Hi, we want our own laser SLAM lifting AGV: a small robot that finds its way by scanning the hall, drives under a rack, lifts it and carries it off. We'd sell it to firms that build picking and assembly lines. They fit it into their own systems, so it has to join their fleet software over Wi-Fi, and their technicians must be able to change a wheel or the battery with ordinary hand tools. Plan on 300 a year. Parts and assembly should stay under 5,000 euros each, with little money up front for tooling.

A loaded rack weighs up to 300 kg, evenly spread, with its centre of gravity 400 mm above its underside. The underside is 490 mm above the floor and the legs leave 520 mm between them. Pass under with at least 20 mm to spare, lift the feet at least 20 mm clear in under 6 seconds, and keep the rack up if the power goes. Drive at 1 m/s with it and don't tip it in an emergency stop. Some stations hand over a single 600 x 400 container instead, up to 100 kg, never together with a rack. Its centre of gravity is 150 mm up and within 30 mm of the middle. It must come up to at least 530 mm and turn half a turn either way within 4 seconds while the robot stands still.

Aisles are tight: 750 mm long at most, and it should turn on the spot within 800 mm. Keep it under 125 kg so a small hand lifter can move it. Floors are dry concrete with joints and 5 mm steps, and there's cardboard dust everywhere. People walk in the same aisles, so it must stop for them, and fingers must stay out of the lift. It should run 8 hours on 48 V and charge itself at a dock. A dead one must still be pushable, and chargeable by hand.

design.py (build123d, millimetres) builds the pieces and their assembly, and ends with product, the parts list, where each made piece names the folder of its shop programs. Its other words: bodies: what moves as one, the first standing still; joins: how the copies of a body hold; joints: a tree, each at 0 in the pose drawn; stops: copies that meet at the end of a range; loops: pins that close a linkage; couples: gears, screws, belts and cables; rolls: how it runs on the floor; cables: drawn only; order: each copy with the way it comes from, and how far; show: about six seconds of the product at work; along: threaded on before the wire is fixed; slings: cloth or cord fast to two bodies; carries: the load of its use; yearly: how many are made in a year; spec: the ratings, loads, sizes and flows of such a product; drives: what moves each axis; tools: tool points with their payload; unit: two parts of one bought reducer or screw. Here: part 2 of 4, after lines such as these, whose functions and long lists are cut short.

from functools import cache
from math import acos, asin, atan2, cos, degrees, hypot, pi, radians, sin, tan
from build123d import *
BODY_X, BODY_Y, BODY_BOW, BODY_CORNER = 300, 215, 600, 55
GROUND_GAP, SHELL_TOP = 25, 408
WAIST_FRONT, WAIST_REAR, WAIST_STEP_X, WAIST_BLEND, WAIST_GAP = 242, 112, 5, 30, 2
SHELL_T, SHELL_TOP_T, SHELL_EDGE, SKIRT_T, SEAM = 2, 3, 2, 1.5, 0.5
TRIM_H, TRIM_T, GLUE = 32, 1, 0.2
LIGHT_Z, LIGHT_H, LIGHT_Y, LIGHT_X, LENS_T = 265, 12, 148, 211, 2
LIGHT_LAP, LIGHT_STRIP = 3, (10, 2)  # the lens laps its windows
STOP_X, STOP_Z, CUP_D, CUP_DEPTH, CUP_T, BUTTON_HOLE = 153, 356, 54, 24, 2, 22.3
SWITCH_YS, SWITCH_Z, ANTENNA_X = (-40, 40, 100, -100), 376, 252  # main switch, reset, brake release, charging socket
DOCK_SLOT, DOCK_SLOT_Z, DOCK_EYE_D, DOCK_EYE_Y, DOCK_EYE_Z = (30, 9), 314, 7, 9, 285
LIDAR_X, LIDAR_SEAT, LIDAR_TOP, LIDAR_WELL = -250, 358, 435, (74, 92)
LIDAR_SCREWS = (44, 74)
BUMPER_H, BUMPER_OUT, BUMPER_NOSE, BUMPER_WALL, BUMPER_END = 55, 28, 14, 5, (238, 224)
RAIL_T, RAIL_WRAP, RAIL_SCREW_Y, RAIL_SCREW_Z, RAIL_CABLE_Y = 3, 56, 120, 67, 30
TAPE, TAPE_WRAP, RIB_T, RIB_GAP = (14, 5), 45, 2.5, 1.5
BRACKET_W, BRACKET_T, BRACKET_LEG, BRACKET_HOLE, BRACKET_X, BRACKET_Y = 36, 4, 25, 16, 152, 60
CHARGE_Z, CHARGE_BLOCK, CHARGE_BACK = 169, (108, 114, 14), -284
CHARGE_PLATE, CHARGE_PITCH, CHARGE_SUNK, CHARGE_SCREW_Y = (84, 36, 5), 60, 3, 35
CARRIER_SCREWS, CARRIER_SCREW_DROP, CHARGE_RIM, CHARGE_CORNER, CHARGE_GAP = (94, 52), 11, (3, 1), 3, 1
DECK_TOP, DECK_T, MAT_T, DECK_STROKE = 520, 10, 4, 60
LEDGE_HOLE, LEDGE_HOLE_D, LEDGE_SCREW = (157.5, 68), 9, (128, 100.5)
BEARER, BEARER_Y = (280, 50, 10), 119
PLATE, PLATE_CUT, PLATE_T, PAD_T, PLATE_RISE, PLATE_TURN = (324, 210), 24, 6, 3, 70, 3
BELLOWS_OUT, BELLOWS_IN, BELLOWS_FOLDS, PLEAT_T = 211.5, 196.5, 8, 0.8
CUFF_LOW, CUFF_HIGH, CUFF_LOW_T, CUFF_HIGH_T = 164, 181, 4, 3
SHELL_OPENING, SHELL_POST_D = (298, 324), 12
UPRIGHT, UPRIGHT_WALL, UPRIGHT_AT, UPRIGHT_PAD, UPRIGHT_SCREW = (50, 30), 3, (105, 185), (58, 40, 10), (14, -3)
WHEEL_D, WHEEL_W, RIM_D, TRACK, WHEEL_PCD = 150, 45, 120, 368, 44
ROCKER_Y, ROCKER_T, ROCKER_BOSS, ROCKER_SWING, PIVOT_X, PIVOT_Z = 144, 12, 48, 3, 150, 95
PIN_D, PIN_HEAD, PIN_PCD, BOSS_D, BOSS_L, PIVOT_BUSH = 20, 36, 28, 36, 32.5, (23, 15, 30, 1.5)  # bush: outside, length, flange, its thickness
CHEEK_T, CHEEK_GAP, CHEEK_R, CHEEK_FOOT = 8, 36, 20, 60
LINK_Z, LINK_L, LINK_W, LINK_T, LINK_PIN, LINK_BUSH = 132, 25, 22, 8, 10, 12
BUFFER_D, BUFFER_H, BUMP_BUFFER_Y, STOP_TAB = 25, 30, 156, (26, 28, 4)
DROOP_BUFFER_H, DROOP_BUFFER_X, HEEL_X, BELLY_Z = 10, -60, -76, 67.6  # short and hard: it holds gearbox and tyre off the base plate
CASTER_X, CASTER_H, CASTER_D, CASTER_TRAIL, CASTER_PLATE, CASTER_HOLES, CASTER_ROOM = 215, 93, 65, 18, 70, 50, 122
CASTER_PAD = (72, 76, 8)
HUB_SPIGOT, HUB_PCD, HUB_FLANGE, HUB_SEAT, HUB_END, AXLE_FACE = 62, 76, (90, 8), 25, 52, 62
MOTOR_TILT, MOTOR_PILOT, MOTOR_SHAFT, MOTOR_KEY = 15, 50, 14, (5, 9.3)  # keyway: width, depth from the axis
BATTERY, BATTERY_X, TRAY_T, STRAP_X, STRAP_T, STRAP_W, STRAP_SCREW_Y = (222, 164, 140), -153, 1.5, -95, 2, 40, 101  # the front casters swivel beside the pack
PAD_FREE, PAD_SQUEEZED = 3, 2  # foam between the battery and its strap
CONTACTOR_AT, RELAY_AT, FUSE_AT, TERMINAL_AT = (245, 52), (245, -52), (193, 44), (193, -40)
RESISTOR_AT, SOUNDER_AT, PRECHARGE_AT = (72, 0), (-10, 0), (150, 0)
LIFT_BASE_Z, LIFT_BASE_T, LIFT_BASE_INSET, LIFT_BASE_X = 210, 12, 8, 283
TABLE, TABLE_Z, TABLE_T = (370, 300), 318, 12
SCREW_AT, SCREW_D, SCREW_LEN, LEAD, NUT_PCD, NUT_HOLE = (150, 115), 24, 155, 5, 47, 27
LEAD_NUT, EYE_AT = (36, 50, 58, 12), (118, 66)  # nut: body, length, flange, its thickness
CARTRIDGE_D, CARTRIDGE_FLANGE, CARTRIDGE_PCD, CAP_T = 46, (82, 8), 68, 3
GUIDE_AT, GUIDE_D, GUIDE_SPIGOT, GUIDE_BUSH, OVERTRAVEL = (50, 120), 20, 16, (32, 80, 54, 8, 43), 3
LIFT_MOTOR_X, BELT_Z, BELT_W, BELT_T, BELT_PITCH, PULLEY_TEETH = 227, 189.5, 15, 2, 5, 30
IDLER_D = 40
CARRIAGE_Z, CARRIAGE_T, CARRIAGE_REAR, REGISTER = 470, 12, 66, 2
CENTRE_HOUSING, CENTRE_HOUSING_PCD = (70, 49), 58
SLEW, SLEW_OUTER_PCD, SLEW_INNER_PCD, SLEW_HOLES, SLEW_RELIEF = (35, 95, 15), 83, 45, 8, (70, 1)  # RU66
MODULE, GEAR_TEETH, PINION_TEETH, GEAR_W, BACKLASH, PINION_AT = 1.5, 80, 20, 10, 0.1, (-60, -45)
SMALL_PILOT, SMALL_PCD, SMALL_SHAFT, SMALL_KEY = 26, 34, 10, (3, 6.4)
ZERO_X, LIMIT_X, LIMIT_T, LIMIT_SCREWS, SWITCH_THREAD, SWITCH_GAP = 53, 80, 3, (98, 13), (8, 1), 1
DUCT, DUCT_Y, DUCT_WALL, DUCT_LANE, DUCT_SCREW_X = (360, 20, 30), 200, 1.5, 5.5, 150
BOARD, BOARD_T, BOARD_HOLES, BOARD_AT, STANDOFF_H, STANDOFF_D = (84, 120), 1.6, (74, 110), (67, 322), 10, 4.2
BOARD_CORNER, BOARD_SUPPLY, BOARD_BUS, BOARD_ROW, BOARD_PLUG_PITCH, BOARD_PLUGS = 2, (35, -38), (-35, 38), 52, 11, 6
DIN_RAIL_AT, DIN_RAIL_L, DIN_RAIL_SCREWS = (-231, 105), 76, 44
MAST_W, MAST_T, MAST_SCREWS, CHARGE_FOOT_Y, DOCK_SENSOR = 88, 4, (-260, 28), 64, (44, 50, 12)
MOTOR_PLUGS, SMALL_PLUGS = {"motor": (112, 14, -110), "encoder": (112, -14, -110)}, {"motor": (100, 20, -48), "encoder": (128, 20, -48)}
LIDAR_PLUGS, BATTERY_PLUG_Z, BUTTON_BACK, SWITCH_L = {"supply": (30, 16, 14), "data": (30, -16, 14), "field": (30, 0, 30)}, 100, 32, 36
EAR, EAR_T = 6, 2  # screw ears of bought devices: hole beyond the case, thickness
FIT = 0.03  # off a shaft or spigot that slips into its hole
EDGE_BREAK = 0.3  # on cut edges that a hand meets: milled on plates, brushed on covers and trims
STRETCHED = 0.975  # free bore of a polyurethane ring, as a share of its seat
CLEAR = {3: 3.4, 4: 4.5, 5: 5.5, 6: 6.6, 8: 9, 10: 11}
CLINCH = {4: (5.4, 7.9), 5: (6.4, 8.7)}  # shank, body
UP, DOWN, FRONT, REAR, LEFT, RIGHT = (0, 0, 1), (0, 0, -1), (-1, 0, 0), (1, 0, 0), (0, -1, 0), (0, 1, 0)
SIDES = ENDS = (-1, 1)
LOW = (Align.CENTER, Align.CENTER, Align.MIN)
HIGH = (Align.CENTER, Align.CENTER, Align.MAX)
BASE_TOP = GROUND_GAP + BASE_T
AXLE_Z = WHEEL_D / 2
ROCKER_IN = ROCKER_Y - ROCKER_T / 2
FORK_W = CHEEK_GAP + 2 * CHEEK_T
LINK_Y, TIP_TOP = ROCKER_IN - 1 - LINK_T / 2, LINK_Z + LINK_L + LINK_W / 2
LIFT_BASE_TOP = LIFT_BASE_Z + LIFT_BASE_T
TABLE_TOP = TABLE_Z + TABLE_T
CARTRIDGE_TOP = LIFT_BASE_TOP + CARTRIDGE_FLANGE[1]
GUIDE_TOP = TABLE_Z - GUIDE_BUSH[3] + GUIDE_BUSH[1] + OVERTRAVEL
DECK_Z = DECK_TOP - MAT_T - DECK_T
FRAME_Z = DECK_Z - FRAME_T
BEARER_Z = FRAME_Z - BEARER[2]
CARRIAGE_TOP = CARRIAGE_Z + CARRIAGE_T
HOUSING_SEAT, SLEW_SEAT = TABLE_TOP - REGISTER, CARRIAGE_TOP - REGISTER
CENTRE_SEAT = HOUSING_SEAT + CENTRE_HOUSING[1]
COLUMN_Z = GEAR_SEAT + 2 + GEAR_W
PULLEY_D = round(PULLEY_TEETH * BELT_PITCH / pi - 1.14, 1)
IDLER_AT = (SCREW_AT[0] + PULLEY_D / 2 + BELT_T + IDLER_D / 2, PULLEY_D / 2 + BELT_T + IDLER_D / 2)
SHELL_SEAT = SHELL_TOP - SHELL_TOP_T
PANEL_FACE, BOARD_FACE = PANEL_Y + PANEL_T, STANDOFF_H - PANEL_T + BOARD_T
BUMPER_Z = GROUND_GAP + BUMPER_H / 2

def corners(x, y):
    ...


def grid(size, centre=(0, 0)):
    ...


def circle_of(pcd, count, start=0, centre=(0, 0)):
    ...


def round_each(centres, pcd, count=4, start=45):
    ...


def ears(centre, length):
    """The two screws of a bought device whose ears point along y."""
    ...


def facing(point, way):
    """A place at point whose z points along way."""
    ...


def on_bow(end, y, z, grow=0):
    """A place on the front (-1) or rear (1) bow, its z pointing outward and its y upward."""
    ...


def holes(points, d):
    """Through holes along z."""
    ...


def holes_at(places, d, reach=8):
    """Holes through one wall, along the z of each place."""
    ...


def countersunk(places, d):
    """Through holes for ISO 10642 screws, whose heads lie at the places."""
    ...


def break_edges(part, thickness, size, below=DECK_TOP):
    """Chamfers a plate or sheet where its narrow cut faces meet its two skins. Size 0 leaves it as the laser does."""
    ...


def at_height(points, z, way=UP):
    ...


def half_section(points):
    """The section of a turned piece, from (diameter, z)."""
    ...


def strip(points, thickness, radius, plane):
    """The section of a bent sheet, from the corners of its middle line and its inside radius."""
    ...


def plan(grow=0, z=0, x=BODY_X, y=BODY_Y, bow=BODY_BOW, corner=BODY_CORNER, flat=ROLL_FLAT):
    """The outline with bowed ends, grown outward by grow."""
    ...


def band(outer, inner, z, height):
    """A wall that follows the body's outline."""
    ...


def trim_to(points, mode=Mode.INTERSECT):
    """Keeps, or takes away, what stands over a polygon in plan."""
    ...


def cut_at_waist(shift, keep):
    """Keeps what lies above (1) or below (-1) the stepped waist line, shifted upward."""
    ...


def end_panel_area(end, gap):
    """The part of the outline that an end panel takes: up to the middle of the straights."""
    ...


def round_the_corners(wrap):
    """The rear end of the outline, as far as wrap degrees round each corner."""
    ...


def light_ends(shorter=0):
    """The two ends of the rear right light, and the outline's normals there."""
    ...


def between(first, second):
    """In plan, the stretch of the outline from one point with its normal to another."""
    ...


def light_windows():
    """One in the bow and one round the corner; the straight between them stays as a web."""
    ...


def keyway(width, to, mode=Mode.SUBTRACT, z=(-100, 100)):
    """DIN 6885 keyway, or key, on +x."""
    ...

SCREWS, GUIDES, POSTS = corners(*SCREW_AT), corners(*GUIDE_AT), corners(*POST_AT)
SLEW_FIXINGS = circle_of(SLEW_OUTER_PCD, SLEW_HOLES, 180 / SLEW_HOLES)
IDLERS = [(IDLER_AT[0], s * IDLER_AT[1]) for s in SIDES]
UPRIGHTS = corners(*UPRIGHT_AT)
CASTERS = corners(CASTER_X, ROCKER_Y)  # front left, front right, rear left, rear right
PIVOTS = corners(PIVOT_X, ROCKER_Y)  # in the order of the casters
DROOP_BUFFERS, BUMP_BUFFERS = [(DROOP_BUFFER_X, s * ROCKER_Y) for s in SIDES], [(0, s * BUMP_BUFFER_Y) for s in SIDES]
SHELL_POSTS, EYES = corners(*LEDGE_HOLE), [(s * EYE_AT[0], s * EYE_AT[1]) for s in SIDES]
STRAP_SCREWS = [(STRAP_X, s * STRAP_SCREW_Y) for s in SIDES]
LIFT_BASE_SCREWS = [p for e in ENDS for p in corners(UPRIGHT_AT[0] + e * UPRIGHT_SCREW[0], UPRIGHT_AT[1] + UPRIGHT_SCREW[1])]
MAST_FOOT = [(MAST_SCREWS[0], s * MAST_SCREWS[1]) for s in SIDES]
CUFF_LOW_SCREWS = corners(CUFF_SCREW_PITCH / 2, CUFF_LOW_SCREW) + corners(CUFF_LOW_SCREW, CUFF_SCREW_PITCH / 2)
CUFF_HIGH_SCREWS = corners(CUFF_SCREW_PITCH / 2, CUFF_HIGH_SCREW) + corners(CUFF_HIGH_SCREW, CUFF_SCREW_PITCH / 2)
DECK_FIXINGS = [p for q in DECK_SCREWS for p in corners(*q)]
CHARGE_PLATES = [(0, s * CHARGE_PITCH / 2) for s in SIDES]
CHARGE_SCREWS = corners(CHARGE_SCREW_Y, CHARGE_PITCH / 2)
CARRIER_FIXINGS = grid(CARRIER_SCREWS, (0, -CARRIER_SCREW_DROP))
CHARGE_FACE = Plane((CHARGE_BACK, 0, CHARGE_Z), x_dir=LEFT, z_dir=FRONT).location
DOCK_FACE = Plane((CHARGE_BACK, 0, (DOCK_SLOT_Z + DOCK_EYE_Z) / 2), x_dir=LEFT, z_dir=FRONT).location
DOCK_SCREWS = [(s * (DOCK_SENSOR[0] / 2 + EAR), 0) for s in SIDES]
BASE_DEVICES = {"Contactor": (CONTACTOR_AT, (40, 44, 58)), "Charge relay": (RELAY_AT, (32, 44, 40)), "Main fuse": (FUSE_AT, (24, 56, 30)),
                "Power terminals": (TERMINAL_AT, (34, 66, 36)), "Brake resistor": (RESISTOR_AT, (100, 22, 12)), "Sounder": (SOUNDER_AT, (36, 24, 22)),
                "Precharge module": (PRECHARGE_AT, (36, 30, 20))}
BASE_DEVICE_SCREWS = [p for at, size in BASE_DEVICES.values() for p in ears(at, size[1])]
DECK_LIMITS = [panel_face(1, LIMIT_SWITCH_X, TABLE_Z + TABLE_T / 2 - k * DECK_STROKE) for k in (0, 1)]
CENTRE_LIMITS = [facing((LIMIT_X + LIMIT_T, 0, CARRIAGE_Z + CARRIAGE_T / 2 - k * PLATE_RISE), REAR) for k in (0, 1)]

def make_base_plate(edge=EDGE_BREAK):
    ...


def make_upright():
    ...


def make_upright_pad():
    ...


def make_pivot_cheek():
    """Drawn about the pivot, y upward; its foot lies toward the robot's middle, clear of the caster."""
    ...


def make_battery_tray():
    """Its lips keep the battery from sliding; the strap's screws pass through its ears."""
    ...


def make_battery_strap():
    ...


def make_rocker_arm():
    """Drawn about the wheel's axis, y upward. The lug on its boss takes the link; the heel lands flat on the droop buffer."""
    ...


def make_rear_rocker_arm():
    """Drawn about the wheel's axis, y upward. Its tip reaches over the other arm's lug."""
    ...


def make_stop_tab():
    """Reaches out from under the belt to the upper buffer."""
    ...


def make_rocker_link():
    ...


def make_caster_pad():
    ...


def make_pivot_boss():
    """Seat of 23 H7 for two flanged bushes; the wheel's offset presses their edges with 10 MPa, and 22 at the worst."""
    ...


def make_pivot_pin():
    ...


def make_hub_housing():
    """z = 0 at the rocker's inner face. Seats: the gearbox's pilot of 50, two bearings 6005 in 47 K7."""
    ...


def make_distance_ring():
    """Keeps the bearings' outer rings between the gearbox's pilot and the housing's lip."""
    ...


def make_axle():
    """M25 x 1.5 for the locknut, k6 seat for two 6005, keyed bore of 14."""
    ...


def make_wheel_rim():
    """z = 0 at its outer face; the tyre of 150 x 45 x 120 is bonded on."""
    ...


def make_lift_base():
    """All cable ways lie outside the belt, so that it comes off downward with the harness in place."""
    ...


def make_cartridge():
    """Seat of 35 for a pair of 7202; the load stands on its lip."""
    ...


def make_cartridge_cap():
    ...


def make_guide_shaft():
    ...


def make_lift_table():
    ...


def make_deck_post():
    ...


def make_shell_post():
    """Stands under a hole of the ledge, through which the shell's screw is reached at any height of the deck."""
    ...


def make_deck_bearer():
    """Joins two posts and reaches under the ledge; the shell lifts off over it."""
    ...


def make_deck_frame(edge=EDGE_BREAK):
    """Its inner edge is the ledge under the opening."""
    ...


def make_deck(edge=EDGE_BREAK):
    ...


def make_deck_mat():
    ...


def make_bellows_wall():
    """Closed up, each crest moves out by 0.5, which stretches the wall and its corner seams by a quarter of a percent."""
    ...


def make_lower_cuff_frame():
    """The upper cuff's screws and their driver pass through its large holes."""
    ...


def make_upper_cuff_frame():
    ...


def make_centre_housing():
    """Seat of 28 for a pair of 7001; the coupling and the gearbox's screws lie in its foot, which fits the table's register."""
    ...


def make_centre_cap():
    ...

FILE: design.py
def make_lidar_mast():
    web, low, high = CHARGE_BACK + MAST_T / 2, LIFT_BASE_TOP + MAST_T / 2, LIDAR_SEAT - MAST_T / 2
    with BuildPart() as part:
        extrude(strip([(MAST_SCREWS[0] + 14, low), (web, low), (web, high), (LIDAR_X + 32, high)], MAST_T, MAST_T, Plane.XZ), MAST_W / 2, both=True)
        holes_at(at_height(MAST_FOOT, low), 4)
        holes_at(at_height(grid(LIDAR_SCREWS, (LIDAR_X, 0)), high), 4)
        holes_at([DOCK_FACE * Pos(*p) for p in DOCK_SCREWS], 4)
        holes_at([DOCK_FACE], 16)  # the sensor's plug
    return part.part


def make_charge_bracket():
    """Drawn as the carrier is; it is screwed from the front to the edge of the lift base."""
    wide, high, _ = CHARGE_BLOCK
    bar = LIFT_BASE_Z + LIFT_BASE_T / 2 - CHARGE_Z
    top = LIFT_BASE_TOP - CHARGE_Z
    with BuildPart() as part:
        with BuildSketch():
            with Locations((0, (top - high / 2) / 2)):
                RectangleRounded(wide, top + high / 2, 3)
            with Locations(*[(s * (CHARGE_FOOT_Y - 4), bar) for s in SIDES]):
                RectangleRounded(24, 16, 3)
            with Locations((0, -2)):
                RectangleRounded(30, CHARGE_PITCH + 26, 4, mode=Mode.SUBTRACT)  # room for the terminals
        extrude(amount=-MAST_T)
        holes([(s * CHARGE_FOOT_Y, bar) for s in SIDES], CLEAR[5])
        holes(CARRIER_FIXINGS, 3)
    return part.part


def make_charge_carrier():
    wide, high, thick = CHARGE_BLOCK
    with BuildPart() as part:
        with BuildSketch():
            RectangleRounded(wide, high, CHARGE_CORNER)
        extrude(amount=thick)
        with BuildSketch(Plane.XY.offset(thick)):
            RectangleRounded(wide - 2 * CHARGE_RIM[0], high - 2 * CHARGE_RIM[0], 4.2)
        extrude(amount=-CHARGE_RIM[1], mode=Mode.SUBTRACT)
        with BuildSketch(Plane.XY.offset(thick)), Locations(*CHARGE_PLATES):
            RectangleRounded(CHARGE_PLATE[0] + 0.4, CHARGE_PLATE[1] + 0.4, 4.2)
        extrude(amount=-CHARGE_SUNK, mode=Mode.SUBTRACT)
        countersunk(at_height(CARRIER_FIXINGS, thick - CHARGE_RIM[1]), 3)
        holes(CHARGE_SCREWS, 4)
        holes(CHARGE_PLATES, CLEAR[6])
    return part.part


def make_charge_plate():
    with BuildPart() as part:
        with BuildSketch():
            RectangleRounded(*CHARGE_PLATE[:2], 4)
        extrude(amount=CHARGE_PLATE[2])
        countersunk(at_height([(s * CHARGE_SCREW_Y, 0) for s in SIDES], CHARGE_PLATE[2]), 4)
        countersunk(at_height([(0, 0)], CHARGE_PLATE[2]), 6)
    return part.part


def make_interface_board():
    with BuildPart() as part:
        with BuildSketch():
            RectangleRounded(*BOARD, BOARD_CORNER)
        extrude(amount=BOARD_T)
        holes(grid(BOARD_HOLES), 3.2)
    return part.part


# ---------------------------------------------------------------- covers

CUPS = [facing((STOP_X, s * (BODY_Y - SHELL_T), STOP_Z), (0, s, 0)) for s in SIDES]
REAR_SWITCHES = [on_bow(1, y, SWITCH_Z) for y in SWITCH_YS]
LIGHTS = [Pos(0, 0, LIGHT_Z) * Rot(*turn) for turn in ((0, 0, 180), (0, 180, 0), (180, 0, 0), (0, 0, 0))]
RAIL_SCREWS = {e: [on_bow(e, k * RAIL_SCREW_Y, RAIL_SCREW_Z) for k in (-1, 0, 1)] for e in ENDS}
RAIL_CABLES = {e: on_bow(e, e * RAIL_CABLE_Y, BUMPER_Z + 10) for e in ENDS}


def make_shell_wall(edge=EDGE_BREAK):
    """A rolled strip, whose ends are welded in the middle of the rear and dressed flush."""
    with BuildPart() as part:
        band(0, -SHELL_T, 0, SHELL_SEAT)
        cut_at_waist(WAIST_GAP / 2, 1)
        for window in light_windows():
            for i, j in corners(1, 1):
                with BuildSketch(Plane.XY.offset(LIGHT_Z)):
                    with BuildLine():
                        Polyline(*[(i * p.X, j * p.Y) for p in window], close=True)
                    make_face()
                extrude(amount=LIGHT_H / 2 - LIGHT_LAP, both=True, mode=Mode.SUBTRACT)
        holes_at(CUPS, CUP_D)
        holes_at(REAR_SWITCHES, BUTTON_HOLE)
        holes_at([on_bow(-1, s * DOCK_EYE_Y, DOCK_EYE_Z) for s in SIDES], DOCK_EYE_D)
        with Locations(on_bow(-1, 0, DOCK_SLOT_Z)):
            Box(*DOCK_SLOT, 10, mode=Mode.SUBTRACT)
        break_edges(part, SHELL_T, edge, below=SHELL_SEAT - SHELL_T)  # the seat of the top stays square
    return part.part


def make_shell_top():
    with BuildPart() as part:
        extrude(plan(), SHELL_TOP_T, dir=UP)
        fillet(part.edges().group_by(Axis.Z)[-1], SHELL_EDGE)
        with BuildSketch():
            RectangleRounded(*SHELL_OPENING, 8)
            with Locations((LIDAR_X + 1, 0)):
                RectangleRounded(*LIDAR_WELL, 14)
        extrude(amount=SHELL_TOP_T, mode=Mode.SUBTRACT)
        holes(CUFF_LOW_SCREWS, CLEAR[4] + 0.5)
        holes(SHELL_POSTS, CLEAR[5] + 0.5)
        holes([(ANTENNA_X, 0)], 12.5)
    return part.part


def make_button_cup():
    outside, floor = CUP_D + 2 * CUP_T, CUP_T - CUP_DEPTH
    with BuildPart() as part:
        revolve(half_section([(BUTTON_HOLE, -CUP_DEPTH), (outside, -CUP_DEPTH), (outside, 0), (CUP_D, 0), (CUP_D, floor), (BUTTON_HOLE, floor)]), Axis.Z)
    return part.part


def make_end_trim(edge=EDGE_BREAK):
    """Each trim is bonded to its skirt and comes on with it from the side, over the shell's lower edge."""
    with BuildPart() as part:
        band(GLUE + TRIM_T, GLUE, -TRIM_H / 2, TRIM_H)
        trim_to(end_panel_area(1, -SEAM / 2))
        break_edges(part, TRIM_T, edge)
    return part.part


def left_of_the_seams():
    for end in ENDS:
        trim_to(end_panel_area(end, SEAM / 2), Mode.SUBTRACT)
    split(bisect_by=Plane.XZ, keep=Keep.TOP)


def side_trim():
    band(GLUE + TRIM_T, GLUE, 0, SHELL_TOP)
    cut_at_waist(TRIM_H / 2, -1)
    cut_at_waist(-TRIM_H / 2, 1)
    left_of_the_seams()


def make_left_trim(edge=EDGE_BREAK):
    with BuildPart() as part:
        side_trim()
        break_edges(part, TRIM_T, edge)
    return part.part


def make_right_trim(edge=EDGE_BREAK):
    with BuildPart() as part:
        side_trim()
        break_edges(part, TRIM_T, edge)
        mirror(about=Plane.XZ, mode=Mode.REPLACE)
    return part.part


def make_light_lens():
    with BuildPart() as part:
        band(GLUE + LENS_T, GLUE, -LIGHT_H / 2, LIGHT_H)
        trim_to(between(*light_ends()))
    return part.part


def end_skirt(end):
    band(0, -SKIRT_T, GROUND_GAP, (WAIST_REAR if end > 0 else WAIST_FRONT) - WAIST_GAP / 2 - GROUND_GAP)
    trim_to(end_panel_area(end, -SEAM / 2))
    holes_at(RAIL_SCREWS[end], CLEAR[5])
    holes_at([RAIL_CABLES[end]], 8)


def make_front_skirt(edge=EDGE_BREAK):
    with BuildPart() as part:
        end_skirt(-1)
        with BuildSketch(Plane(CHARGE_FACE)):
            RectangleRounded(CHARGE_BLOCK[0] + 2 * CHARGE_GAP, CHARGE_BLOCK[1] + 2 * CHARGE_GAP, CHARGE_CORNER + CHARGE_GAP)
        extrude(amount=30, both=True, mode=Mode.SUBTRACT)
        break_edges(part, SKIRT_T, edge)
    return part.part


def make_rear_skirt(edge=EDGE_BREAK):
    with BuildPart() as part:
        end_skirt(1)
        break_edges(part, SKIRT_T, edge)
    return part.part


def side_skirt():
    band(0, -SKIRT_T, GROUND_GAP, WAIST_FRONT)
    cut_at_waist(-WAIST_GAP / 2, -1)
    left_of_the_seams()


def make_left_skirt(edge=EDGE_BREAK):
    with BuildPart() as part:
        side_skirt()
        break_edges(part, SKIRT_T, edge)
    return part.part


def make_right_skirt(edge=EDGE_BREAK):
    with BuildPart() as part:
        side_skirt()
        break_edges(part, SKIRT_T, edge)
        mirror(about=Plane.XZ, mode=Mode.REPLACE)
    return part.part


def make_skirt_bracket():
    middle = BRACKET_T / 2
    with BuildPart() as part:
        extrude(strip([(middle, BRACKET_LEG), (middle, middle), (BRACKET_LEG, middle)], BRACKET_T, BRACKET_T, Plane.YZ), BRACKET_W / 2, both=True)
        holes([(0, BRACKET_HOLE)], CLINCH[5][0])
    return part.part


def make_bumper_rail():
    """Drawn at the rear."""
    with BuildPart() as part:
        band(RAIL_T, 0, GROUND_GAP, BUMPER_H)
        trim_to(round_the_corners(RAIL_WRAP))
        holes_at(RAIL_SCREWS[1], CLINCH[5][0])
        holes_at([RAIL_CABLES[1]], 8)
    return part.part


def bumper_nose(inset):
    """The rear bumper as a solid, or, with inset, the room inside it."""
    with BuildPart() as part:
        extrude(plan(BUMPER_OUT - inset, GROUND_GAP + inset), BUMPER_H - 2 * inset, dir=UP)
        fillet(part.edges().filter_by(Axis.Z, reverse=True), BUMPER_NOSE - inset)
        with Locations((BUMPER_END[0] - 4 * inset + BODY_X / 2, 0, 0)):
            Box(BODY_X, 2 * (BUMPER_END[1] - 3 * inset), 2 * BUMPER_Z, align=LOW, mode=Mode.INTERSECT)
    return part.part


def bumper_room():
    """What the core forms: the hollow, less the rib, and all behind the rail's face. The thin rib presses the switch and then folds, for 12 more."""
    with BuildPart() as rib:
        band(BUMPER_OUT, RAIL_T + TAPE[1] + RIB_GAP, BUMPER_Z - RIB_T / 2, RIB_T)
    with BuildPart() as room:
        add(bumper_nose(BUMPER_WALL))
        add(rib.part, mode=Mode.SUBTRACT)
        extrude(plan(RAIL_T), 2 * BUMPER_Z, dir=UP)
    return room.part


def make_bumper():
    with BuildPart() as part:
        add(bumper_nose(0))
        add(bumper_room(), mode=Mode.SUBTRACT)
    return part.part


# ---------------------------------------------------------------- bought parts

def turned(points):
    with BuildPart() as part:
        revolve(half_section(points), Axis.Z)
    return part.part


def ring(bore, outside, height, z=0):
    return turned([(bore, z), (outside, z), (outside, z + height), (bore, z + height)])


def hexagon(flats, z, height, mode=Mode.ADD):
    with BuildSketch(Plane.XY.offset(z)) as outline:
        RegularPolygon(flats / 2, 6, major_radius=False)
    extrude(outline.sketch, height, mode=mode)


@cache
def make_screw(name):
    standard, size = name.split()
    d, length = map(int, size[1:].split("x"))
    cap, key = {3: (5.5, 2.5), 4: (7, 3), 5: (8.5, 4), 6: (10, 5), 8: (13, 6), 10: (16, 8)}[d]
    button = 17.5 if d == 10 else 1.9 * d
    head = {"ISO4762": [(d, 0), (cap, 0), (cap, 0.9 * d), (0.9 * cap, d), (0, d)], "ISO10642": [(d, -0.62 * d), (2.24 * d, 0), (0, 0)],
            "ISO7380": [(d, 0), (button, 0), (button, 0.08 * d), (1.5 * d, 0.35 * d), (0.8 * d, 0.55 * d), (0, 0.55 * d)], "ISO4026": [(d, 0), (0, 0)]}[standard]
    with BuildPart() as part:
        revolve(half_section([(0, -length), (0.8 * d, -length), (d, 0.1 * d - length), *head]), Axis.Z)
        hexagon(key if standard == "ISO4762" else 0.55 * d, head[-1][1], -0.44 * d, Mode.SUBTRACT)
    return part.part


def make_nut(d, flats, height):
    with BuildPart() as part:
        hexagon(flats, 0, height)
        holes([(0, 0)], d)
    return part.part


def make_lock_nut(d, flats, height, collar_top):
    with BuildPart() as part:
        hexagon(flats, 0, height)
        Cylinder(0.94 * flats / 2, collar_top, align=LOW)
        holes([(0, 0)], d)
    return part.part


def make_clinch_nut(d):
    shank, body = CLINCH[d]
    return turned([(d, -0.9), (shank, -0.9), (shank, 0), (body, 0), (body, 2), (d, 2)])


def make_locknut(d, outside, face, height):
    """Slotted round nut; its narrow face, at z = 0, bears on an inner ring."""
    with BuildPart() as part:
        revolve(half_section([(d, 0), (face, 0), (outside, -1.5), (outside, -height), (d, -height)]), Axis.Z)
        with PolarLocations(outside / 2, 4):
            Box(3, 4, 3 * height, mode=Mode.SUBTRACT)
    return part.part


def gearmotor_case(square, neck, pilot, seal, adapter, lengths):
    """Right-angle gearbox about z, its face at z = 0; motor, brake and encoder follow along +x."""
    axis = -neck - square / 2
    Cylinder((pilot[0] - FIT) / 2, pilot[1], align=LOW)
    Cylinder(square / 2 + 1, neck, align=HIGH)
    with Locations((0, 0, axis)):
        Box(square, square, square)
    x = square / 2
    for length, less in zip((adapter, *lengths), (0, 2, 0, 6)):
        with BuildSketch(Plane.YZ.offset(x)) as section, Locations((0, axis)):
            RectangleRounded(square - less, square - less, square / 10 + less)
        extrude(section.sketch, length)
        x += length
    with Locations((0, 0, pilot[1])):
        Cylinder(seal / 2 + 0.05, 12, align=HIGH, mode=Mode.SUBTRACT)
    with Locations((0, 0, pilot[1] - 7.95)):
        Cylinder(seal / 2 + 2.05, 4.1, align=HIGH, mode=Mode.SUBTRACT)


def make_gearmotor():
    with BuildPart() as part:
        Cylinder(HUB_FLANGE[0] / 2, 10, align=HIGH)
        gearmotor_case(60, 52, (MOTOR_PILOT, 5), 17, 12, (70, 28, 22))
        holes_at([Pos(*p, -5) for p in circle_of(HUB_PCD, 6, 30)], 6, 5)
        with Locations(*MOTOR_PLUGS.values()):
            Box(30, 16, 14, align=HIGH)
    return part.part


def make_small_gearmotor():
    with BuildPart() as part:
        gearmotor_case(40, 28, (SMALL_PILOT, 2), 12, 10, (58, 32, 20))
        with Locations(*circle_of(SMALL_PCD, 4, 45)):
            Cylinder(2, 12, align=HIGH, mode=Mode.SUBTRACT)
        with Locations(*SMALL_PLUGS.values()):
            Box(14, 16, 14)
    return part.part


def make_output(size, seal, shoulder, end, key):
    d = size - FIT
    with BuildPart() as part:
        revolve(half_section([(0, shoulder - 12), (seal + 4, shoulder - 12), (seal + 4, shoulder - 8), (seal, shoulder - 8), (seal, shoulder), (d, shoulder), (d, end - 0.5), (d - 1, end), (0, end)]), Axis.Z)
        keyway(key[0] - FIT, key[1] - 0.3, Mode.ADD, (shoulder + 4, end - 2))
    return part.part


def make_battery_pad():
    with BuildPart() as part:
        Box(STRAP_W, BATTERY[1] - 16, PAD_FREE, align=LOW)
    return part.part


def make_tyre():
    bore = RIM_D + GLUE
    return turned([(bore, 0), (WHEEL_D - 5, 0), (WHEEL_D, -2.5), (WHEEL_D, 2.5 - WHEEL_W), (WHEEL_D - 5, -WHEEL_W), (bore, -WHEEL_W)])


def make_caster_plate():
    """The plate and fork of a caster share their origin, on the floor under the swivel."""
    with BuildPart() as part:
        with BuildSketch(Plane.XY.offset(CASTER_H)):
            RectangleRounded(CASTER_PLATE, CASTER_PLATE, 8)
        extrude(amount=-8)
        revolve(half_section([(0, CASTER_H - 8), (20, CASTER_H - 8), (20, CASTER_H - 14), (30, CASTER_H - 14), (30, CASTER_H - 18), (0, CASTER_H - 18)]), Axis.Z)
        holes(grid((CASTER_HOLES, CASTER_HOLES)), 8)
    return part.part


def make_caster_fork():
    with BuildPart() as part:
        revolve(half_section([(0, CASTER_H - 23), (56, CASTER_H - 23), (56, CASTER_H - 8.05), (20.1, CASTER_H - 8.05), (20.1, CASTER_H - 13.95), (30.1, CASTER_H - 13.95), (30.1, CASTER_H - 18), (0, CASTER_H - 18)]), Axis.Z)
        with BuildSketch(Plane.XZ):
            Polygon((-22, CASTER_H - 22), (CASTER_TRAIL - 10, CASTER_D / 2 - 11), (CASTER_TRAIL + 12, CASTER_D / 2 - 11), (CASTER_TRAIL + 12, CASTER_D / 2 + 10), (24, CASTER_H - 22), align=None)
        extrude(amount=7, both=True)
        holes_at([facing((CASTER_TRAIL, 0, CASTER_D / 2), RIGHT)], 12.1, 10)
    return part.part


def make_caster_wheels():
    half = [(0, 25), (CASTER_D - 4, 25), (CASTER_D, 23), (CASTER_D, 9), (CASTER_D - 4, 7.2), (12, 7.2)]
    return turned(half + [(d, -z) for d, z in half[::-1]])


def make_buffer(height):
    return turned([(0, -8), (6, -8), (6, 0), (BUFFER_D, 0), (BUFFER_D, height), (0, height)])


def make_pivot_bush():
    outside, length, flange, thick = PIVOT_BUSH
    return turned([(PIN_D, -thick), (flange, -thick), (flange, 0), (outside, 0), (outside, length - 0.6), (outside - 0.6, length), (PIN_D, length)])


def make_link_screw():
    """z = 0 where its shoulder bears."""
    d, shoulder = LINK_PIN - FIT, LINK_T + 2
    with BuildPart() as part:
        revolve(half_section([(0, -13), (7, -13), (8, -12.5), (8, 0), (d, 0), (d, shoulder), (16, shoulder), (16, shoulder + 7), (0, shoulder + 7)]), Axis.Z)
        hexagon(5, shoulder + 7, -4.2, Mode.SUBTRACT)
    return part.part


def make_eye_bolt():
    with BuildPart() as part:
        revolve(half_section([(0, -13), (8, -13), (8, 0), (20, 0), (20, 6), (0, 6)]), Axis.Z)
        with Locations(facing((0, 0, 18), REAR)):
            Torus(14, 4)
    return part.part


def make_cable_duct():  # its lid and the slots in its walls are left off
    length, wide, high = DUCT
    with BuildPart() as part:
        Box(*DUCT, align=LOW)
        with Locations((0, 0, DUCT_WALL)):
            Box(length, wide - 2 * DUCT_WALL, high, align=LOW, mode=Mode.SUBTRACT)
        holes([(e * DUCT_SCREW_X, 0) for e in ENDS], CLEAR[4])
    return part.part


def make_lift_screw(d, length, journal, seat, thread, end, end_length):
    """z = 0 at the shoulder: bearing seat, fine thread and drive end with a flat lie below it."""
    step, tip, collar = -seat - thread, -seat - thread - end_length, journal + 4
    with BuildPart() as part:
        revolve(half_section([(0, length), (d - 2, length), (d, length - 1), (d, 4), (collar, 3), (collar, 0), (journal, 0), (journal, step), (end - FIT, step), (end - FIT, tip + 1), (end - 2, tip), (0, tip)]), Axis.Z)
        with Locations((-end + 0.5, 0, tip)):
            Box(end, end, end_length - 1, align=LOW, mode=Mode.SUBTRACT)
    return part.part


def make_ball_nut(d, body, height, flange, flats, pcd, hole):
    """Flange and its six plain holes to DIN 69051."""
    with BuildPart() as part:
        Cylinder(flange / 2, 10, align=HIGH)
        Box(flange, flats, 20, mode=Mode.INTERSECT)
        revolve(half_section([(0, 0), (body - FIT, 0), (body - FIT, height - 0.5), (body - 1, height), (0, height)]), Axis.Z)
        holes([(0, 0)], d + 0.1)
        holes(circle_of(pcd, 4, 45) + circle_of(pcd, 2), hole)
    return part.part


def make_lead_nut():
    """It stands on the table with no pilot, and finds its place on the screw before it is screwed down. The wipers in its ends are drawn as one with it."""
    body, length, flange, thick = LEAD_NUT
    with BuildPart() as part:
        revolve(half_section([(SCREW_D + 0.1, 0), (flange, 0), (flange, thick), (body, thick), (body, length), (SCREW_D + 0.1, length)]), Axis.Z)
        holes(circle_of(NUT_PCD, 4, 45), CLEAR[6])
    return part.part


def make_linear_bush(d, sizes, screw, behind=0):
    """z = 0 at the seat of its flange; behind is the length on the flange's other side."""
    outside, length, flange, thick, pcd = sizes
    with BuildPart() as part:
        with Locations((0, 0, -thick - behind)):
            Cylinder((outside - FIT) / 2, length, align=LOW)
        Cylinder(flange / 2, thick, align=HIGH)
        holes([(0, 0)], d + 0.05)
        holes(circle_of(pcd, 4, 45), CLEAR[screw])
    return part.part


def make_pulley(bore, keyed):
    """HTD 5M for a belt of 15; z = 0 in the middle of the teeth, the hub below."""
    with BuildPart() as part:
        with BuildSketch():
            Circle(PULLEY_D / 2)
            with PolarLocations(PULLEY_D / 2 - 0.6, PULLEY_TEETH):
                Circle(1.55, mode=Mode.SUBTRACT)
        extrude(amount=8, both=True)
        revolve(half_section([(0, 8), (PULLEY_D + 7, 8), (PULLEY_D + 7, 9.5), (0, 9.5)]), Axis.Z)
        revolve(half_section([(0, -8), (PULLEY_D + 7, -8), (PULLEY_D + 7, -9.5), (32, -9.5), (32, -18.5), (0, -18.5)]), Axis.Z)
        holes([(0, 0)], bore)
        holes_at([facing((-11, 0, -14), FRONT)], 5, 7)
        if keyed:
            keyway(*MOTOR_KEY)
    return part.part


def belt_outline(grow):
    """The belt's toothed side, or, grown by its thickness, its back."""
    (x, y), r, (u, v), s = SCREW_AT, PULLEY_D / 2 + grow, IDLER_AT, IDLER_D / 2 + BELT_T - grow
    with BuildSketch() as outline:
        with BuildLine():
            Line((-x - r, -y), (-x - r, y))
            ThreePointArc((LIFT_MOTOR_X, r), (LIFT_MOTOR_X + r, 0), (LIFT_MOTOR_X, -r))
            for j in SIDES:
                RadiusArc((-x - r, j * y), (-x, j * (y + r)), j * r)
                Line((-x, j * (y + r)), (x, j * (y + r)))
                RadiusArc((x, j * (y + r)), (x + r, j * y), j * r)
                Line((x + r, j * y), (x + r, j * v))
                RadiusArc((x + r, j * v), (u, j * r), -j * s)
                Line((u, j * r), (LIFT_MOTOR_X, j * r))
        make_face()
    return outline.sketch


def make_belt():  # teeth left off
    with BuildPart() as part:
        extrude(belt_outline(BELT_T), BELT_W / 2, both=True)
        extrude(belt_outline(0), BELT_W / 2, both=True, mode=Mode.SUBTRACT)
    return part.part


def make_idler_sleeve():
    top = LIFT_BASE_Z - BELT_Z
    return turned([(8.2, -11), (18, -11), (18, -9.4), (14, -9.4), (14, 9.4), (20, 9.4), (20, top), (8.2, top)])


def make_coupling():
    """One piece, hung from the ball screw by its set screw. The gearbox's keyed shaft passes the lower hub and ends free in the relief."""
    with BuildPart() as part:
        revolve(half_section([(SMALL_SHAFT, 0), (22, 0), (22, 30), (SMALL_SHAFT, 30), (SMALL_SHAFT, 20), (14, 20), (14, 10), (SMALL_SHAFT, 10)]), Axis.Z)  # slits left off
        keyway(*SMALL_KEY, z=(0, 10))
        holes_at([facing((-8, 0, 25), FRONT)], 4, 5)
    return part.part


def make_slew_outer():
    with BuildPart() as part:
        revolve(half_section([(66, 0), (SLEW[1] - 1, 0), (SLEW[1] - FIT, 0.5), (SLEW[1] - FIT, SLEW[2]), (66, SLEW[2]), (66, 11), (71, 8), (66, 5)]), Axis.Z)
        with Locations(*at_height(SLEW_FIXINGS, SLEW[2])):
            CounterBoreHole(CLEAR[4] / 2, 4, 4.4)
    return part.part


def make_slew_inner():
    with BuildPart() as part:
        revolve(half_section([(SLEW[0], 0), (65.9, 0), (65.9, 5.05), (70.8, 8), (65.9, 10.95), (65.9, SLEW[2]), (SLEW[0], SLEW[2])]), Axis.Z)
        holes(circle_of(SLEW_INNER_PCD, SLEW_HOLES), 4)
    return part.part


def make_battery():
    with BuildPart() as part:
        Box(*BATTERY, align=LOW)
        fillet(part.edges().filter_by(Axis.X), 3)
        with Locations((BATTERY[0] / 2, 0, BATTERY_PLUG_Z)):
            Box(20, 36, 16)  # 50 A plug
    return part.part


def make_device(size, terminals=(), fins=0):
    """A case with two screw ears along y, and terminal strips (centre, size)."""
    with BuildPart() as part:
        with BuildSketch():
            RectangleRounded(size[0], size[1], 2)
        extrude(amount=size[2])
        Box(min(size[0], 20), size[1] + 4 * EAR - 2, EAR_T, align=LOW)
        holes(ears((0, 0), size[1]), CLEAR[4])
        if fins:
            with Locations((0, 0, size[2])), GridLocations(size[0] / (fins + 1), 0, fins, 1):
                Box(3, size[1], 8, mode=Mode.SUBTRACT)
        for centre, strip_size in terminals:
            with Locations(centre):
                Box(*strip_size)
    return part.part


def make_driver(size):
    return make_device(size, [((e * (size[0] / 4 + 2), s * size[1] / 2, 16), (size[0] / 2 - 8, 10, 14)) for e, s in corners(1, 1)], 6)


def make_din_rail():
    """EN 60715, 35 x 7.5."""
    half = [(17.5, 7), (13, 7), (13, 0.5)]
    with BuildPart() as part:
        extrude(strip([(-y, z) for y, z in half] + half[::-1], 1, 0.5, Plane.YZ), DIN_RAIL_L / 2, both=True)
        holes([(e * DIN_RAIL_SCREWS / 2, 0) for e in ENDS], CLEAR[4])
    return part.part


def make_rail_device(width, height):
    with BuildPart() as part:
        with Locations((0, 0, 3)):
            Box(width, 90, height, align=LOW)
        Box(width, 32, 7.5, align=LOW, mode=Mode.SUBTRACT)
        with Locations((0, 0, 7)):
            Box(width, 35, 1, mode=Mode.SUBTRACT)  # the clip
        with Locations(*[(0, s * 45, height + 3) for s in SIDES]):
            Box(width, 24, 24, mode=Mode.SUBTRACT)  # terminal steps
    return part.part

def make_lidar():
    body, top = SHELL_TOP - LIDAR_SEAT, LIDAR_TOP - LIDAR_SEAT
    with BuildPart() as part:
        with BuildSketch():
            RectangleRounded(60, 60, 8)
        extrude(amount=body)
        Box(LIDAR_SCREWS[0] + 10, LIDAR_SCREWS[1] + 10, 3, align=LOW)
        revolve(half_section([(0, body), (58, body), (58, body + 4), (55, body + 4), (50, top - 4), (52, top - 4), (52, top - 1), (50, top), (0, top)]), Axis.Z)
        holes(grid(LIDAR_SCREWS), CLEAR[4])
        with Locations(*[facing(p, REAR) for p in LIDAR_PLUGS.values()]):
            Cylinder(6, 16)  # M12 plugs
        with Locations((-25, -24, body)):
            Cylinder(2.5, 3)  # status lamp
    return part.part


def make_dock_sensor():
    with BuildPart() as part:
        Box(*DOCK_SENSOR, align=LOW)
        Box(DOCK_SENSOR[0] + 4 * EAR - 2, 12, EAR_T, align=LOW)
        holes(DOCK_SCREWS, CLEAR[4])
        Cylinder(5, 10, align=HIGH)
    return part.part


def make_tape_switch():
    with BuildPart() as part:
        band(RAIL_T + TAPE[1], RAIL_T, BUMPER_Z - TAPE[0] / 2, TAPE[0])
        trim_to(round_the_corners(TAPE_WRAP))
    return part.part


def make_grommet():
    """For a hole of 8 through skirt and rail; z = 0 at the skirt's outer face."""
    flange = -SKIRT_T - 0.05
    return turned([(8, flange - 2), (12, flange - 2), (12, flange), (8.2, flange), (8.2, RAIL_T), (5.5, RAIL_T), (5.5, flange)])


def make_light_strip():
    """It shines outward, and is bonded to the shell by the edges of its face."""
    with BuildPart() as part:
        band(-SHELL_T, -SHELL_T - LIGHT_STRIP[1], -LIGHT_STRIP[0] / 2, LIGHT_STRIP[0])
        trim_to(between(*light_ends()))
    return part.part


def make_stop_button():
    """For a hole of 22.3; z = 0 at the panel's face."""
    return turned([(0, -BUTTON_BACK), (20, -BUTTON_BACK), (20, -14), (22, -14), (22, 0), (29, 0), (29, 6), (18, 6), (18, 11), (36, 11), (36, 17), (31, 20), (18, 22), (0, 22)])


def make_push_button():
    return turned([(0, -BUTTON_BACK), (20, -BUTTON_BACK), (20, -14), (22, -14), (22, 0), (28, 0), (26, 3), (19, 3), (19, 4), (0, 4)])


def make_charge_socket():
    """With its cap on."""
    return turned([(0, -BUTTON_BACK), (20, -BUTTON_BACK), (20, -14), (22, -14), (22, 0), (29, 0), (29, 3), (27, 3), (27, 12), (0, 12)])


def make_main_switch():
    with BuildPart() as part:
        revolve(half_section([(0, -BUTTON_BACK), (44, -BUTTON_BACK), (44, -SHELL_T - 0.4), (22, -SHELL_T - 0.4), (22, 7), (12, 7), (12, 9), (0, 9)]), Axis.Z)
        with Locations((0, 0, 9)):
            Box(6, 20, 10, align=LOW)
    return part.part


def make_antenna():
    return turned([(0, -12), (12, -12), (12, 0), (44, 0), (44, 8), (36, 15), (0, 16)])


def make_proximity_switch():
    """M8 x 1; z = 0 at the sensing face."""
    return turned([(0, 0), (8, 0), (8, 30), (6, 30), (6, SWITCH_L), (0, SWITCH_L)])


# ---------------------------------------------------------------- places

HUBS = [Pos(0, s * ROCKER_IN, AXLE_Z) * Rot(-90 * s, 0, 0) * Rot(0, 0, -MOTOR_TILT * s) for s in SIDES]
WHEEL_FACE = Pos(0, 0, (TRACK + WHEEL_W) / 2 - ROCKER_IN)
ARMS = [Pos(0, s * ROCKER_Y + ROCKER_T / 2, AXLE_Z) * Rot(90, 0, 0) for s in SIDES]
CHEEKS = [Plane((x, y + j * (CHEEK_GAP + CHEEK_T) / 2, PIVOT_Z), x_dir=(-x, 0, 0), z_dir=(0, x, 0)).location * Pos(0, 0, -CHEEK_T / 2) for x, y in PIVOTS for j in SIDES]
LINKS = [facing((0, s * (LINK_Y + LINK_T / 2), LINK_Z + LINK_L / 2), (0, -s, 0)) for s in SIDES]
LINK_EYES = [link * Pos(0, s * e * LINK_L / 2, 0) for link, s in zip(LINKS, SIDES) for e in ENDS]  # lower, upper
PINS = [facing((x, s * (ROCKER_Y + FORK_W / 2), PIVOT_Z), (0, -s, 0)) for (x, _), s in zip(PIVOTS, 2 * SIDES)]
LIFT_MOTOR = Pos(LIFT_MOTOR_X, 0, LIFT_BASE_TOP) * Rot(180, 0, 0) * Rot(0, 0, -90)
MOTOR_PULLEY = LIFT_MOTOR * Pos(0, 0, LIFT_BASE_TOP - BELT_Z)
CENTRE_MOTOR = Pos(0, 0, TABLE_Z)
COUPLING = Pos(0, 0, CENTRE_SEAT - 52)
TURN_MOTOR = Pos(*PINION_AT, CARRIAGE_Z) * Rot(0, 0, 90)
MESH = degrees(atan2(PINION_AT[1], PINION_AT[0]))
PINION_TURN = Rot(0, 0, MESH + 180 + 180 / PINION_TEETH + (MESH - PLATE_TURN) * GEAR_TEETH / PINION_TEETH)
PINION = Pos(*PINION_AT, COLUMN_Z - GEAR_W - 1) * PINION_TURN
TURNED = Rot(0, 0, PLATE_TURN)
ZERO_SWITCH = facing((ZERO_X, 0, CARRIAGE_Z), DOWN)
FLAG = TURNED * facing((ZERO_X, 0, COLUMN_Z - GEAR_W), DOWN)
SWITCHES = [*[p * Pos(0, 0, TABLE[1] / 2 + SWITCH_GAP - PANEL_FACE) for p in DECK_LIMITS], *[p * Pos(0, 0, CARRIAGE_REAR + SWITCH_GAP - LIMIT_X - LIMIT_T) for p in CENTRE_LIMITS],
            facing((ZERO_X, 0, FLAG.position.Z - 4 - SWITCH_GAP), DOWN)]
END_TURNS = [Rot(0, 0, 180), Rot(0, 0, 0)]
FLIP = Rot(180, 0, 0)
RAIL_DEVICES = {"Safety relay": (-1, -15, 45, 100), "Network switch": (-1, 23, 30, 80), "Converter": (1, -15, 36, 100), "Logic terminals": (1, 20, 26, 45)}  # side, x, width, height
RAIL_PLACES = {name: Pos(DIN_RAIL_AT[0] + x, side * DIN_RAIL_AT[1], LIFT_BASE_TOP) for name, (side, x, _, _) in RAIL_DEVICES.items()}

FASTENERS = {
    "Caster screw": "ISO4762 M8x16", "Pin screw": "ISO4762 M4x10", "Hub screw": "ISO4762 M6x30",
    "Wheel screw": "ISO10642 M6x14", "Strap screw": "ISO10642 M5x16", "Device screw": "ISO4762 M4x8", "Lift base screw": "ISO4762 M8x25", "Cartridge screw": "ISO4762 M5x20",
    "Shaft screw": "ISO4762 M8x16", "Lift motor screw": "ISO4762 M6x20", "Idler bolt": "ISO4762 M8x60", "Pulley set screw": "ISO4026 M5x10", "Mast screw": "ISO4762 M4x16",
    "Panel screw": "ISO4762 M5x12", "Nut screw": "ISO4762 M6x25", "Bush screw": "ISO4762 M5x20", "Post screw": "ISO4762 M8x30", "Rod bush screw": "ISO4762 M6x20",
    "Gearbox screw": "ISO4762 M4x20", "Housing screw": "ISO4762 M5x60", "Centre nut screw": "ISO4762 M5x16", "Hub set screw": "ISO4026 M4x6", "Slew screw": "ISO4762 M4x20",
    "Column screw": "ISO4762 M4x30", "Plate screw": "ISO10642 M6x20", "Pad screw": "ISO7380 M3x6", "Frame screw": "ISO10642 M5x20", "Deck screw": "ISO10642 M8x20",
    "Cuff screw": "ISO4762 M4x12", "Lower cuff screw": "ISO4762 M4x8", "Shell screw": "ISO4762 M5x12", "Skirt screw": "ISO10642 M5x16", "Rail screw": "ISO7380 M5x8", "Carrier screw": "ISO10642 M3x16",
    "Contact screw": "ISO10642 M4x14", "Contact stud": "ISO10642 M6x25", "Board screw": "ISO7380 M3x6", "Guard screw": "ISO4762 M4x40",
    "Flag screw": "ISO4762 M4x8", "Bearer screw": "ISO10642 M8x25", "Bracket screw": "ISO4762 M5x16", "Rod screw": "ISO7380 M10x20", "Shell post screw": "ISO4762 M5x20", "Duct screw": "ISO7380 M4x8"}


def screws(name, places):
    return [place * make_screw(FASTENERS[name]) for place in places]


def each(places, piece):
    return [place * piece for place in places]


if __name__ == "__main__":
    panel_nut = make_nut(22, 26, 4)
    assembly = Compound(children=[
        Pos(0, 0, GROUND_GAP) * make_base_plate(),  # Base plate-1
        *each(at_height(UPRIGHTS, BASE_TOP), make_upright()),  # Upright
        *each([Pos(x, y, LIFT_BASE_Z - UPRIGHT_PAD[2]) * Rot(0, 0, 180 * (y < 0)) for x, y in UPRIGHTS], make_upright_pad()),  # Upright pad
        *each(CHEEKS, make_pivot_cheek()),  # Pivot cheek
        *each(at_height(CASTERS, 0), make_caster_plate()),  # Caster plate
        *each(at_height(CASTERS, 0), make_caster_fork()),  # Caster fork
        *each([facing((x + CASTER_TRAIL, y, CASTER_D / 2), RIGHT) for x, y in CASTERS], make_caster_wheels()),  # Caster wheel
        *screws("Caster screw", at_height([p for c in CASTERS for p in grid((CASTER_HOLES, CASTER_HOLES), c)], CASTER_H + CASTER_PAD[2])),  # Caster screw
        *each(at_height(DROOP_BUFFERS, BASE_TOP), make_buffer(DROOP_BUFFER_H)),  # Droop buffer
        *each(at_height(BUMP_BUFFERS, LIFT_BASE_Z, DOWN), make_buffer(BUFFER_H)),  # Rocker buffer

        *each(ARMS, make_rocker_arm()),  # Rocker arm
        *each(ARMS, make_rear_rocker_arm()),  # Rear rocker arm
        *each(at_height(BUMP_BUFFERS, TIP_TOP), make_stop_tab()),  # Stop tab
        *each(at_height(CASTERS, CASTER_H), make_caster_pad()),  # Caster pad
        *each([facing((*p, PIVOT_Z), RIGHT) for p in PIVOTS], make_pivot_boss()),  # Pivot boss
        *each([facing((x, y - j * BOSS_L / 2, PIVOT_Z), (0, j, 0)) for x, y in PIVOTS for j in SIDES], make_pivot_bush()),  # Pivot bush
        *each(PINS, make_pivot_pin()),  # Pivot pin
        *screws("Pin screw", [pin * Pos(*p, -4) * FLIP for pin in PINS for p in circle_of(PIN_PCD, 2, 90)]),  # Pin screw
        *each(LINKS, make_rocker_link()),  # Rocker link
        *each(LINK_EYES, ring(LINK_PIN, LINK_BUSH, LINK_T)),  # Link bush
        *each([eye * Pos(0, 0, -1) for eye in LINK_EYES], make_link_screw()),  # Link screw
        *each([*HUBS, LIFT_MOTOR], make_gearmotor()),  # Gearmotor
        *each([*HUBS, LIFT_MOTOR], make_output(MOTOR_SHAFT, 17, 5, 35, MOTOR_KEY)),  # Gearmotor output
        *each(HUBS, make_hub_housing()),  # Hub housing
        *screws("Hub screw", [h * Pos(*p, ROCKER_T + HUB_FLANGE[1]) for h in HUBS for p in circle_of(HUB_PCD, 6, 30)]),  # Hub screw
        *each([h * Pos(0, 0, 5.2) for h in HUBS], make_distance_ring()),  # Distance ring
        *each([h * Pos(0, 0, HUB_SEAT + 12 * k) for h in HUBS for k in (0, 1)], ring(32.6, 47, 12)),  # Hub bearing outer
        *each([h * Pos(0, 0, HUB_SEAT + 12 * k) for h in HUBS for k in (0, 1)], ring(25, 32, 12)),  # Hub bearing inner
        *each(HUBS, make_axle()),  # Axle
        *each([h * Pos(0, 0, HUB_SEAT) for h in HUBS], make_locknut(25, 38, 32, 7)),  # Axle locknut
        *each([h * WHEEL_FACE for h in HUBS], make_wheel_rim()),  # Wheel rim
        *each([h * WHEEL_FACE for h in HUBS], make_tyre()),  # Tyre
        *screws("Wheel screw", [h * WHEEL_FACE * Pos(*p) for h in HUBS for p in circle_of(WHEEL_PCD, 6)]),  # Wheel screw

        Pos(BATTERY_X, 0, BASE_TOP) * make_battery_tray(),  # Battery tray-1
        Pos(BATTERY_X, 0, BASE_TOP + TRAY_T) * make_battery(),  # Battery-1
        Pos(STRAP_X, 0, BASE_TOP + TRAY_T + BATTERY[2]) * make_battery_pad(),  # Battery pad-1
        Pos(STRAP_X, 0, BASE_TOP + TRAY_T) * make_battery_strap(),  # Battery strap-1
        *screws("Strap screw", at_height(STRAP_SCREWS, GROUND_GAP, DOWN)),  # Strap screw
        Pos(*CONTACTOR_AT, BASE_TOP) * make_device(BASE_DEVICES["Contactor"][1]),  # Contactor-1
        Pos(*RELAY_AT, BASE_TOP) * make_device(BASE_DEVICES["Charge relay"][1]),  # Charge relay-1
        Pos(*FUSE_AT, BASE_TOP) * make_device(BASE_DEVICES["Main fuse"][1]),  # Main fuse-1
        Pos(*TERMINAL_AT, BASE_TOP) * make_device(BASE_DEVICES["Power terminals"][1]),  # Power terminals-1
        Pos(*RESISTOR_AT, BASE_TOP) * make_device(BASE_DEVICES["Brake resistor"][1]),  # Brake resistor-1
        Pos(*SOUNDER_AT, BASE_TOP) * make_device(BASE_DEVICES["Sounder"][1]),  # Sounder-1
        Pos(*PRECHARGE_AT, BASE_TOP) * make_device(BASE_DEVICES["Precharge module"][1]),  # Precharge module-1
        *screws("Device screw", at_height(BASE_DEVICE_SCREWS, BASE_TOP + EAR_T)),  # Device screw

        Pos(0, 0, LIFT_BASE_Z) * make_lift_base(),  # Lift base-1
        *screws("Lift base screw", at_height(LIFT_BASE_SCREWS, LIFT_BASE_TOP)),  # Lift base screw
        *each(at_height(SCREWS, LIFT_BASE_TOP), make_cartridge()),  # Cartridge
        *each(at_height(SCREWS, CARTRIDGE_TOP), make_cartridge_cap()),  # Cartridge cap
        *screws("Cartridge screw", at_height(round_each(SCREWS, CARTRIDGE_PCD), CARTRIDGE_TOP + CAP_T)),  # Cartridge screw
        *each(at_height(SCREWS, CARTRIDGE_TOP - 22), ring(22, 35, 22)),  # Screw bearing outer
        *each(at_height(SCREWS, CARTRIDGE_TOP - 22), ring(15, 21.4, 22)),  # Screw bearing inner
        *each(at_height(SCREWS, CARTRIDGE_TOP), make_lift_screw(SCREW_D, SCREW_LEN, 15, 22, 9, 12, 28)),  # Lead screw
        *each(at_height(SCREWS, TABLE_TOP), make_lead_nut()),  # Lead nut
        *each(at_height(SCREWS, CARTRIDGE_TOP - 22), make_locknut(15, 25, 21, 5)),  # Screw locknut
        *each(at_height(SCREWS, BELT_Z), make_pulley(12, False)),  # Screw pulley
        MOTOR_PULLEY * make_pulley(MOTOR_SHAFT, True),  # Motor pulley-1
        *screws("Pulley set screw", [*[p * facing((-15.5, 0, -14), FRONT) for p in at_height(SCREWS, BELT_Z)], MOTOR_PULLEY * facing((-17, 0, -14), FRONT)]),  # Pulley set screw
        *screws("Lift motor screw", at_height(circle_of(HUB_PCD, 6, 0, (LIFT_MOTOR_X, 0)), LIFT_BASE_Z, DOWN)),  # Lift motor screw
        Pos(0, 0, BELT_Z) * make_belt(),  # Belt-1
        *each(at_height(IDLERS, BELT_Z), make_idler_sleeve()),  # Idler sleeve
        *each(at_height(IDLERS, BELT_Z), ring(14.1, IDLER_D, 18, -9)),  # Idler roller
        *screws("Idler bolt", at_height(IDLERS, BELT_Z - 11, DOWN)),  # Idler bolt
        *each(at_height(IDLERS, LIFT_BASE_TOP), ring(8.4, 16, 1.6)),  # Idler washer
        *each(at_height(IDLERS, LIFT_BASE_TOP + 1.6), make_lock_nut(8, 13, 6.8, 9.2)),  # Idler nut
        *each(at_height(GUIDES, LIFT_BASE_TOP), make_guide_shaft()),  # Guide shaft
        *each(at_height(GUIDES, LIFT_BASE_TOP), ring(GUIDE_D * STRETCHED, 27, TABLE_Z - GUIDE_BUSH[3] - DECK_STROKE - OVERTRAVEL - LIFT_BASE_TOP)),  # Lift buffer
        *each(at_height(GUIDES, LIFT_BASE_Z, DOWN) + at_height(GUIDES, GUIDE_TOP), ring(8.4, 24, 2)),  # Shaft washer
        *screws("Shaft screw", at_height(GUIDES, LIFT_BASE_Z - 2, DOWN) + at_height(GUIDES, GUIDE_TOP + 2)),  # Shaft screw
        *each(at_height(SHELL_POSTS, LIFT_BASE_TOP), make_shell_post()),  # Shell post
        *screws("Shell post screw", at_height(SHELL_POSTS, LIFT_BASE_Z, DOWN)),  # Shell post screw

        Pos(0, 0, TABLE_Z) * make_lift_table(),  # Lift table-1
        *screws("Nut screw", at_height(round_each(SCREWS, NUT_PCD), TABLE_TOP + LEAD_NUT[3])),  # Nut screw
        *each(at_height(EYES, TABLE_TOP), make_eye_bolt()),  # Eye bolt
        *each(at_height(GUIDES, TABLE_Z), make_linear_bush(GUIDE_D, GUIDE_BUSH, 5)),  # Guide bush
        *screws("Bush screw", at_height(round_each(GUIDES, GUIDE_BUSH[4]), TABLE_Z - GUIDE_BUSH[3], DOWN)),  # Bush screw
        *each(at_height(POSTS, TABLE_TOP), make_deck_post()),  # Deck post
        *screws("Post screw", at_height(POSTS, TABLE_Z, DOWN)),  # Post screw
        *each([Pos(0, s * BEARER_Y, BEARER_Z) * Rot(0, 0, 90 - 90 * s) for s in SIDES], make_deck_bearer()),  # Deck bearer
        *screws("Bearer screw", at_height(POSTS, FRAME_Z)),  # Bearer screw
        Pos(0, 0, FRAME_Z) * make_deck_frame(),  # Deck frame-1
        *screws("Frame screw", at_height(corners(*LEDGE_SCREW), DECK_Z)),  # Frame screw
        Pos(0, 0, DECK_Z) * make_deck(),  # Deck-1
        *screws("Deck screw", at_height(DECK_FIXINGS, DECK_Z + DECK_T)),  # Deck screw
        Pos(0, 0, DECK_Z + DECK_T) * make_deck_mat(),  # Deck mat-1
        *each([Pos(0, 0, SHELL_TOP) * Rot(0, 0, 90 * k) for k in range(4)], make_bellows_wall()),  # Bellows wall
        Pos(0, 0, SHELL_TOP + PLEAT_T) * make_lower_cuff_frame(),  # Lower cuff frame-1
        Pos(0, 0, DECK_Z - PLEAT_T - CUFF_HIGH_T) * make_upper_cuff_frame(),  # Upper cuff frame-1
        *screws("Cuff screw", at_height(CUFF_HIGH_SCREWS, DECK_Z - PLEAT_T - CUFF_HIGH_T, DOWN)),  # Cuff screw
        *screws("Lower cuff screw", at_height(CUFF_LOW_SCREWS, SHELL_SEAT, DOWN)),  # Lower cuff screw

        *each([CENTRE_MOTOR, TURN_MOTOR], make_small_gearmotor()),  # Small gearmotor
        *each([CENTRE_MOTOR, Pos(*PINION_AT, CARRIAGE_Z) * PINION_TURN], make_output(SMALL_SHAFT, 12, 2, 26, SMALL_KEY)),  # Small gearmotor output
        *screws("Gearbox screw", at_height(circle_of(SMALL_PCD, 4, 45), HOUSING_SEAT) + at_height(circle_of(SMALL_PCD, 4, 45, PINION_AT), CARRIAGE_TOP)),  # Gearbox screw
        Pos(0, 0, HOUSING_SEAT) * make_centre_housing(),  # Centre housing-1
        Pos(0, 0, CENTRE_SEAT) * Rot(0, 0, 45) * make_centre_cap(),  # Centre cap-1
        *screws("Housing screw", at_height(circle_of(CENTRE_HOUSING_PCD, 4), CENTRE_SEAT + CAP_T)),  # Housing screw
        Pos(0, 0, CENTRE_SEAT - 16) * ring(17.7, 28, 16),  # Centre bearing outer-1
        Pos(0, 0, CENTRE_SEAT - 16) * ring(12, 17.1, 16),  # Centre bearing inner-1
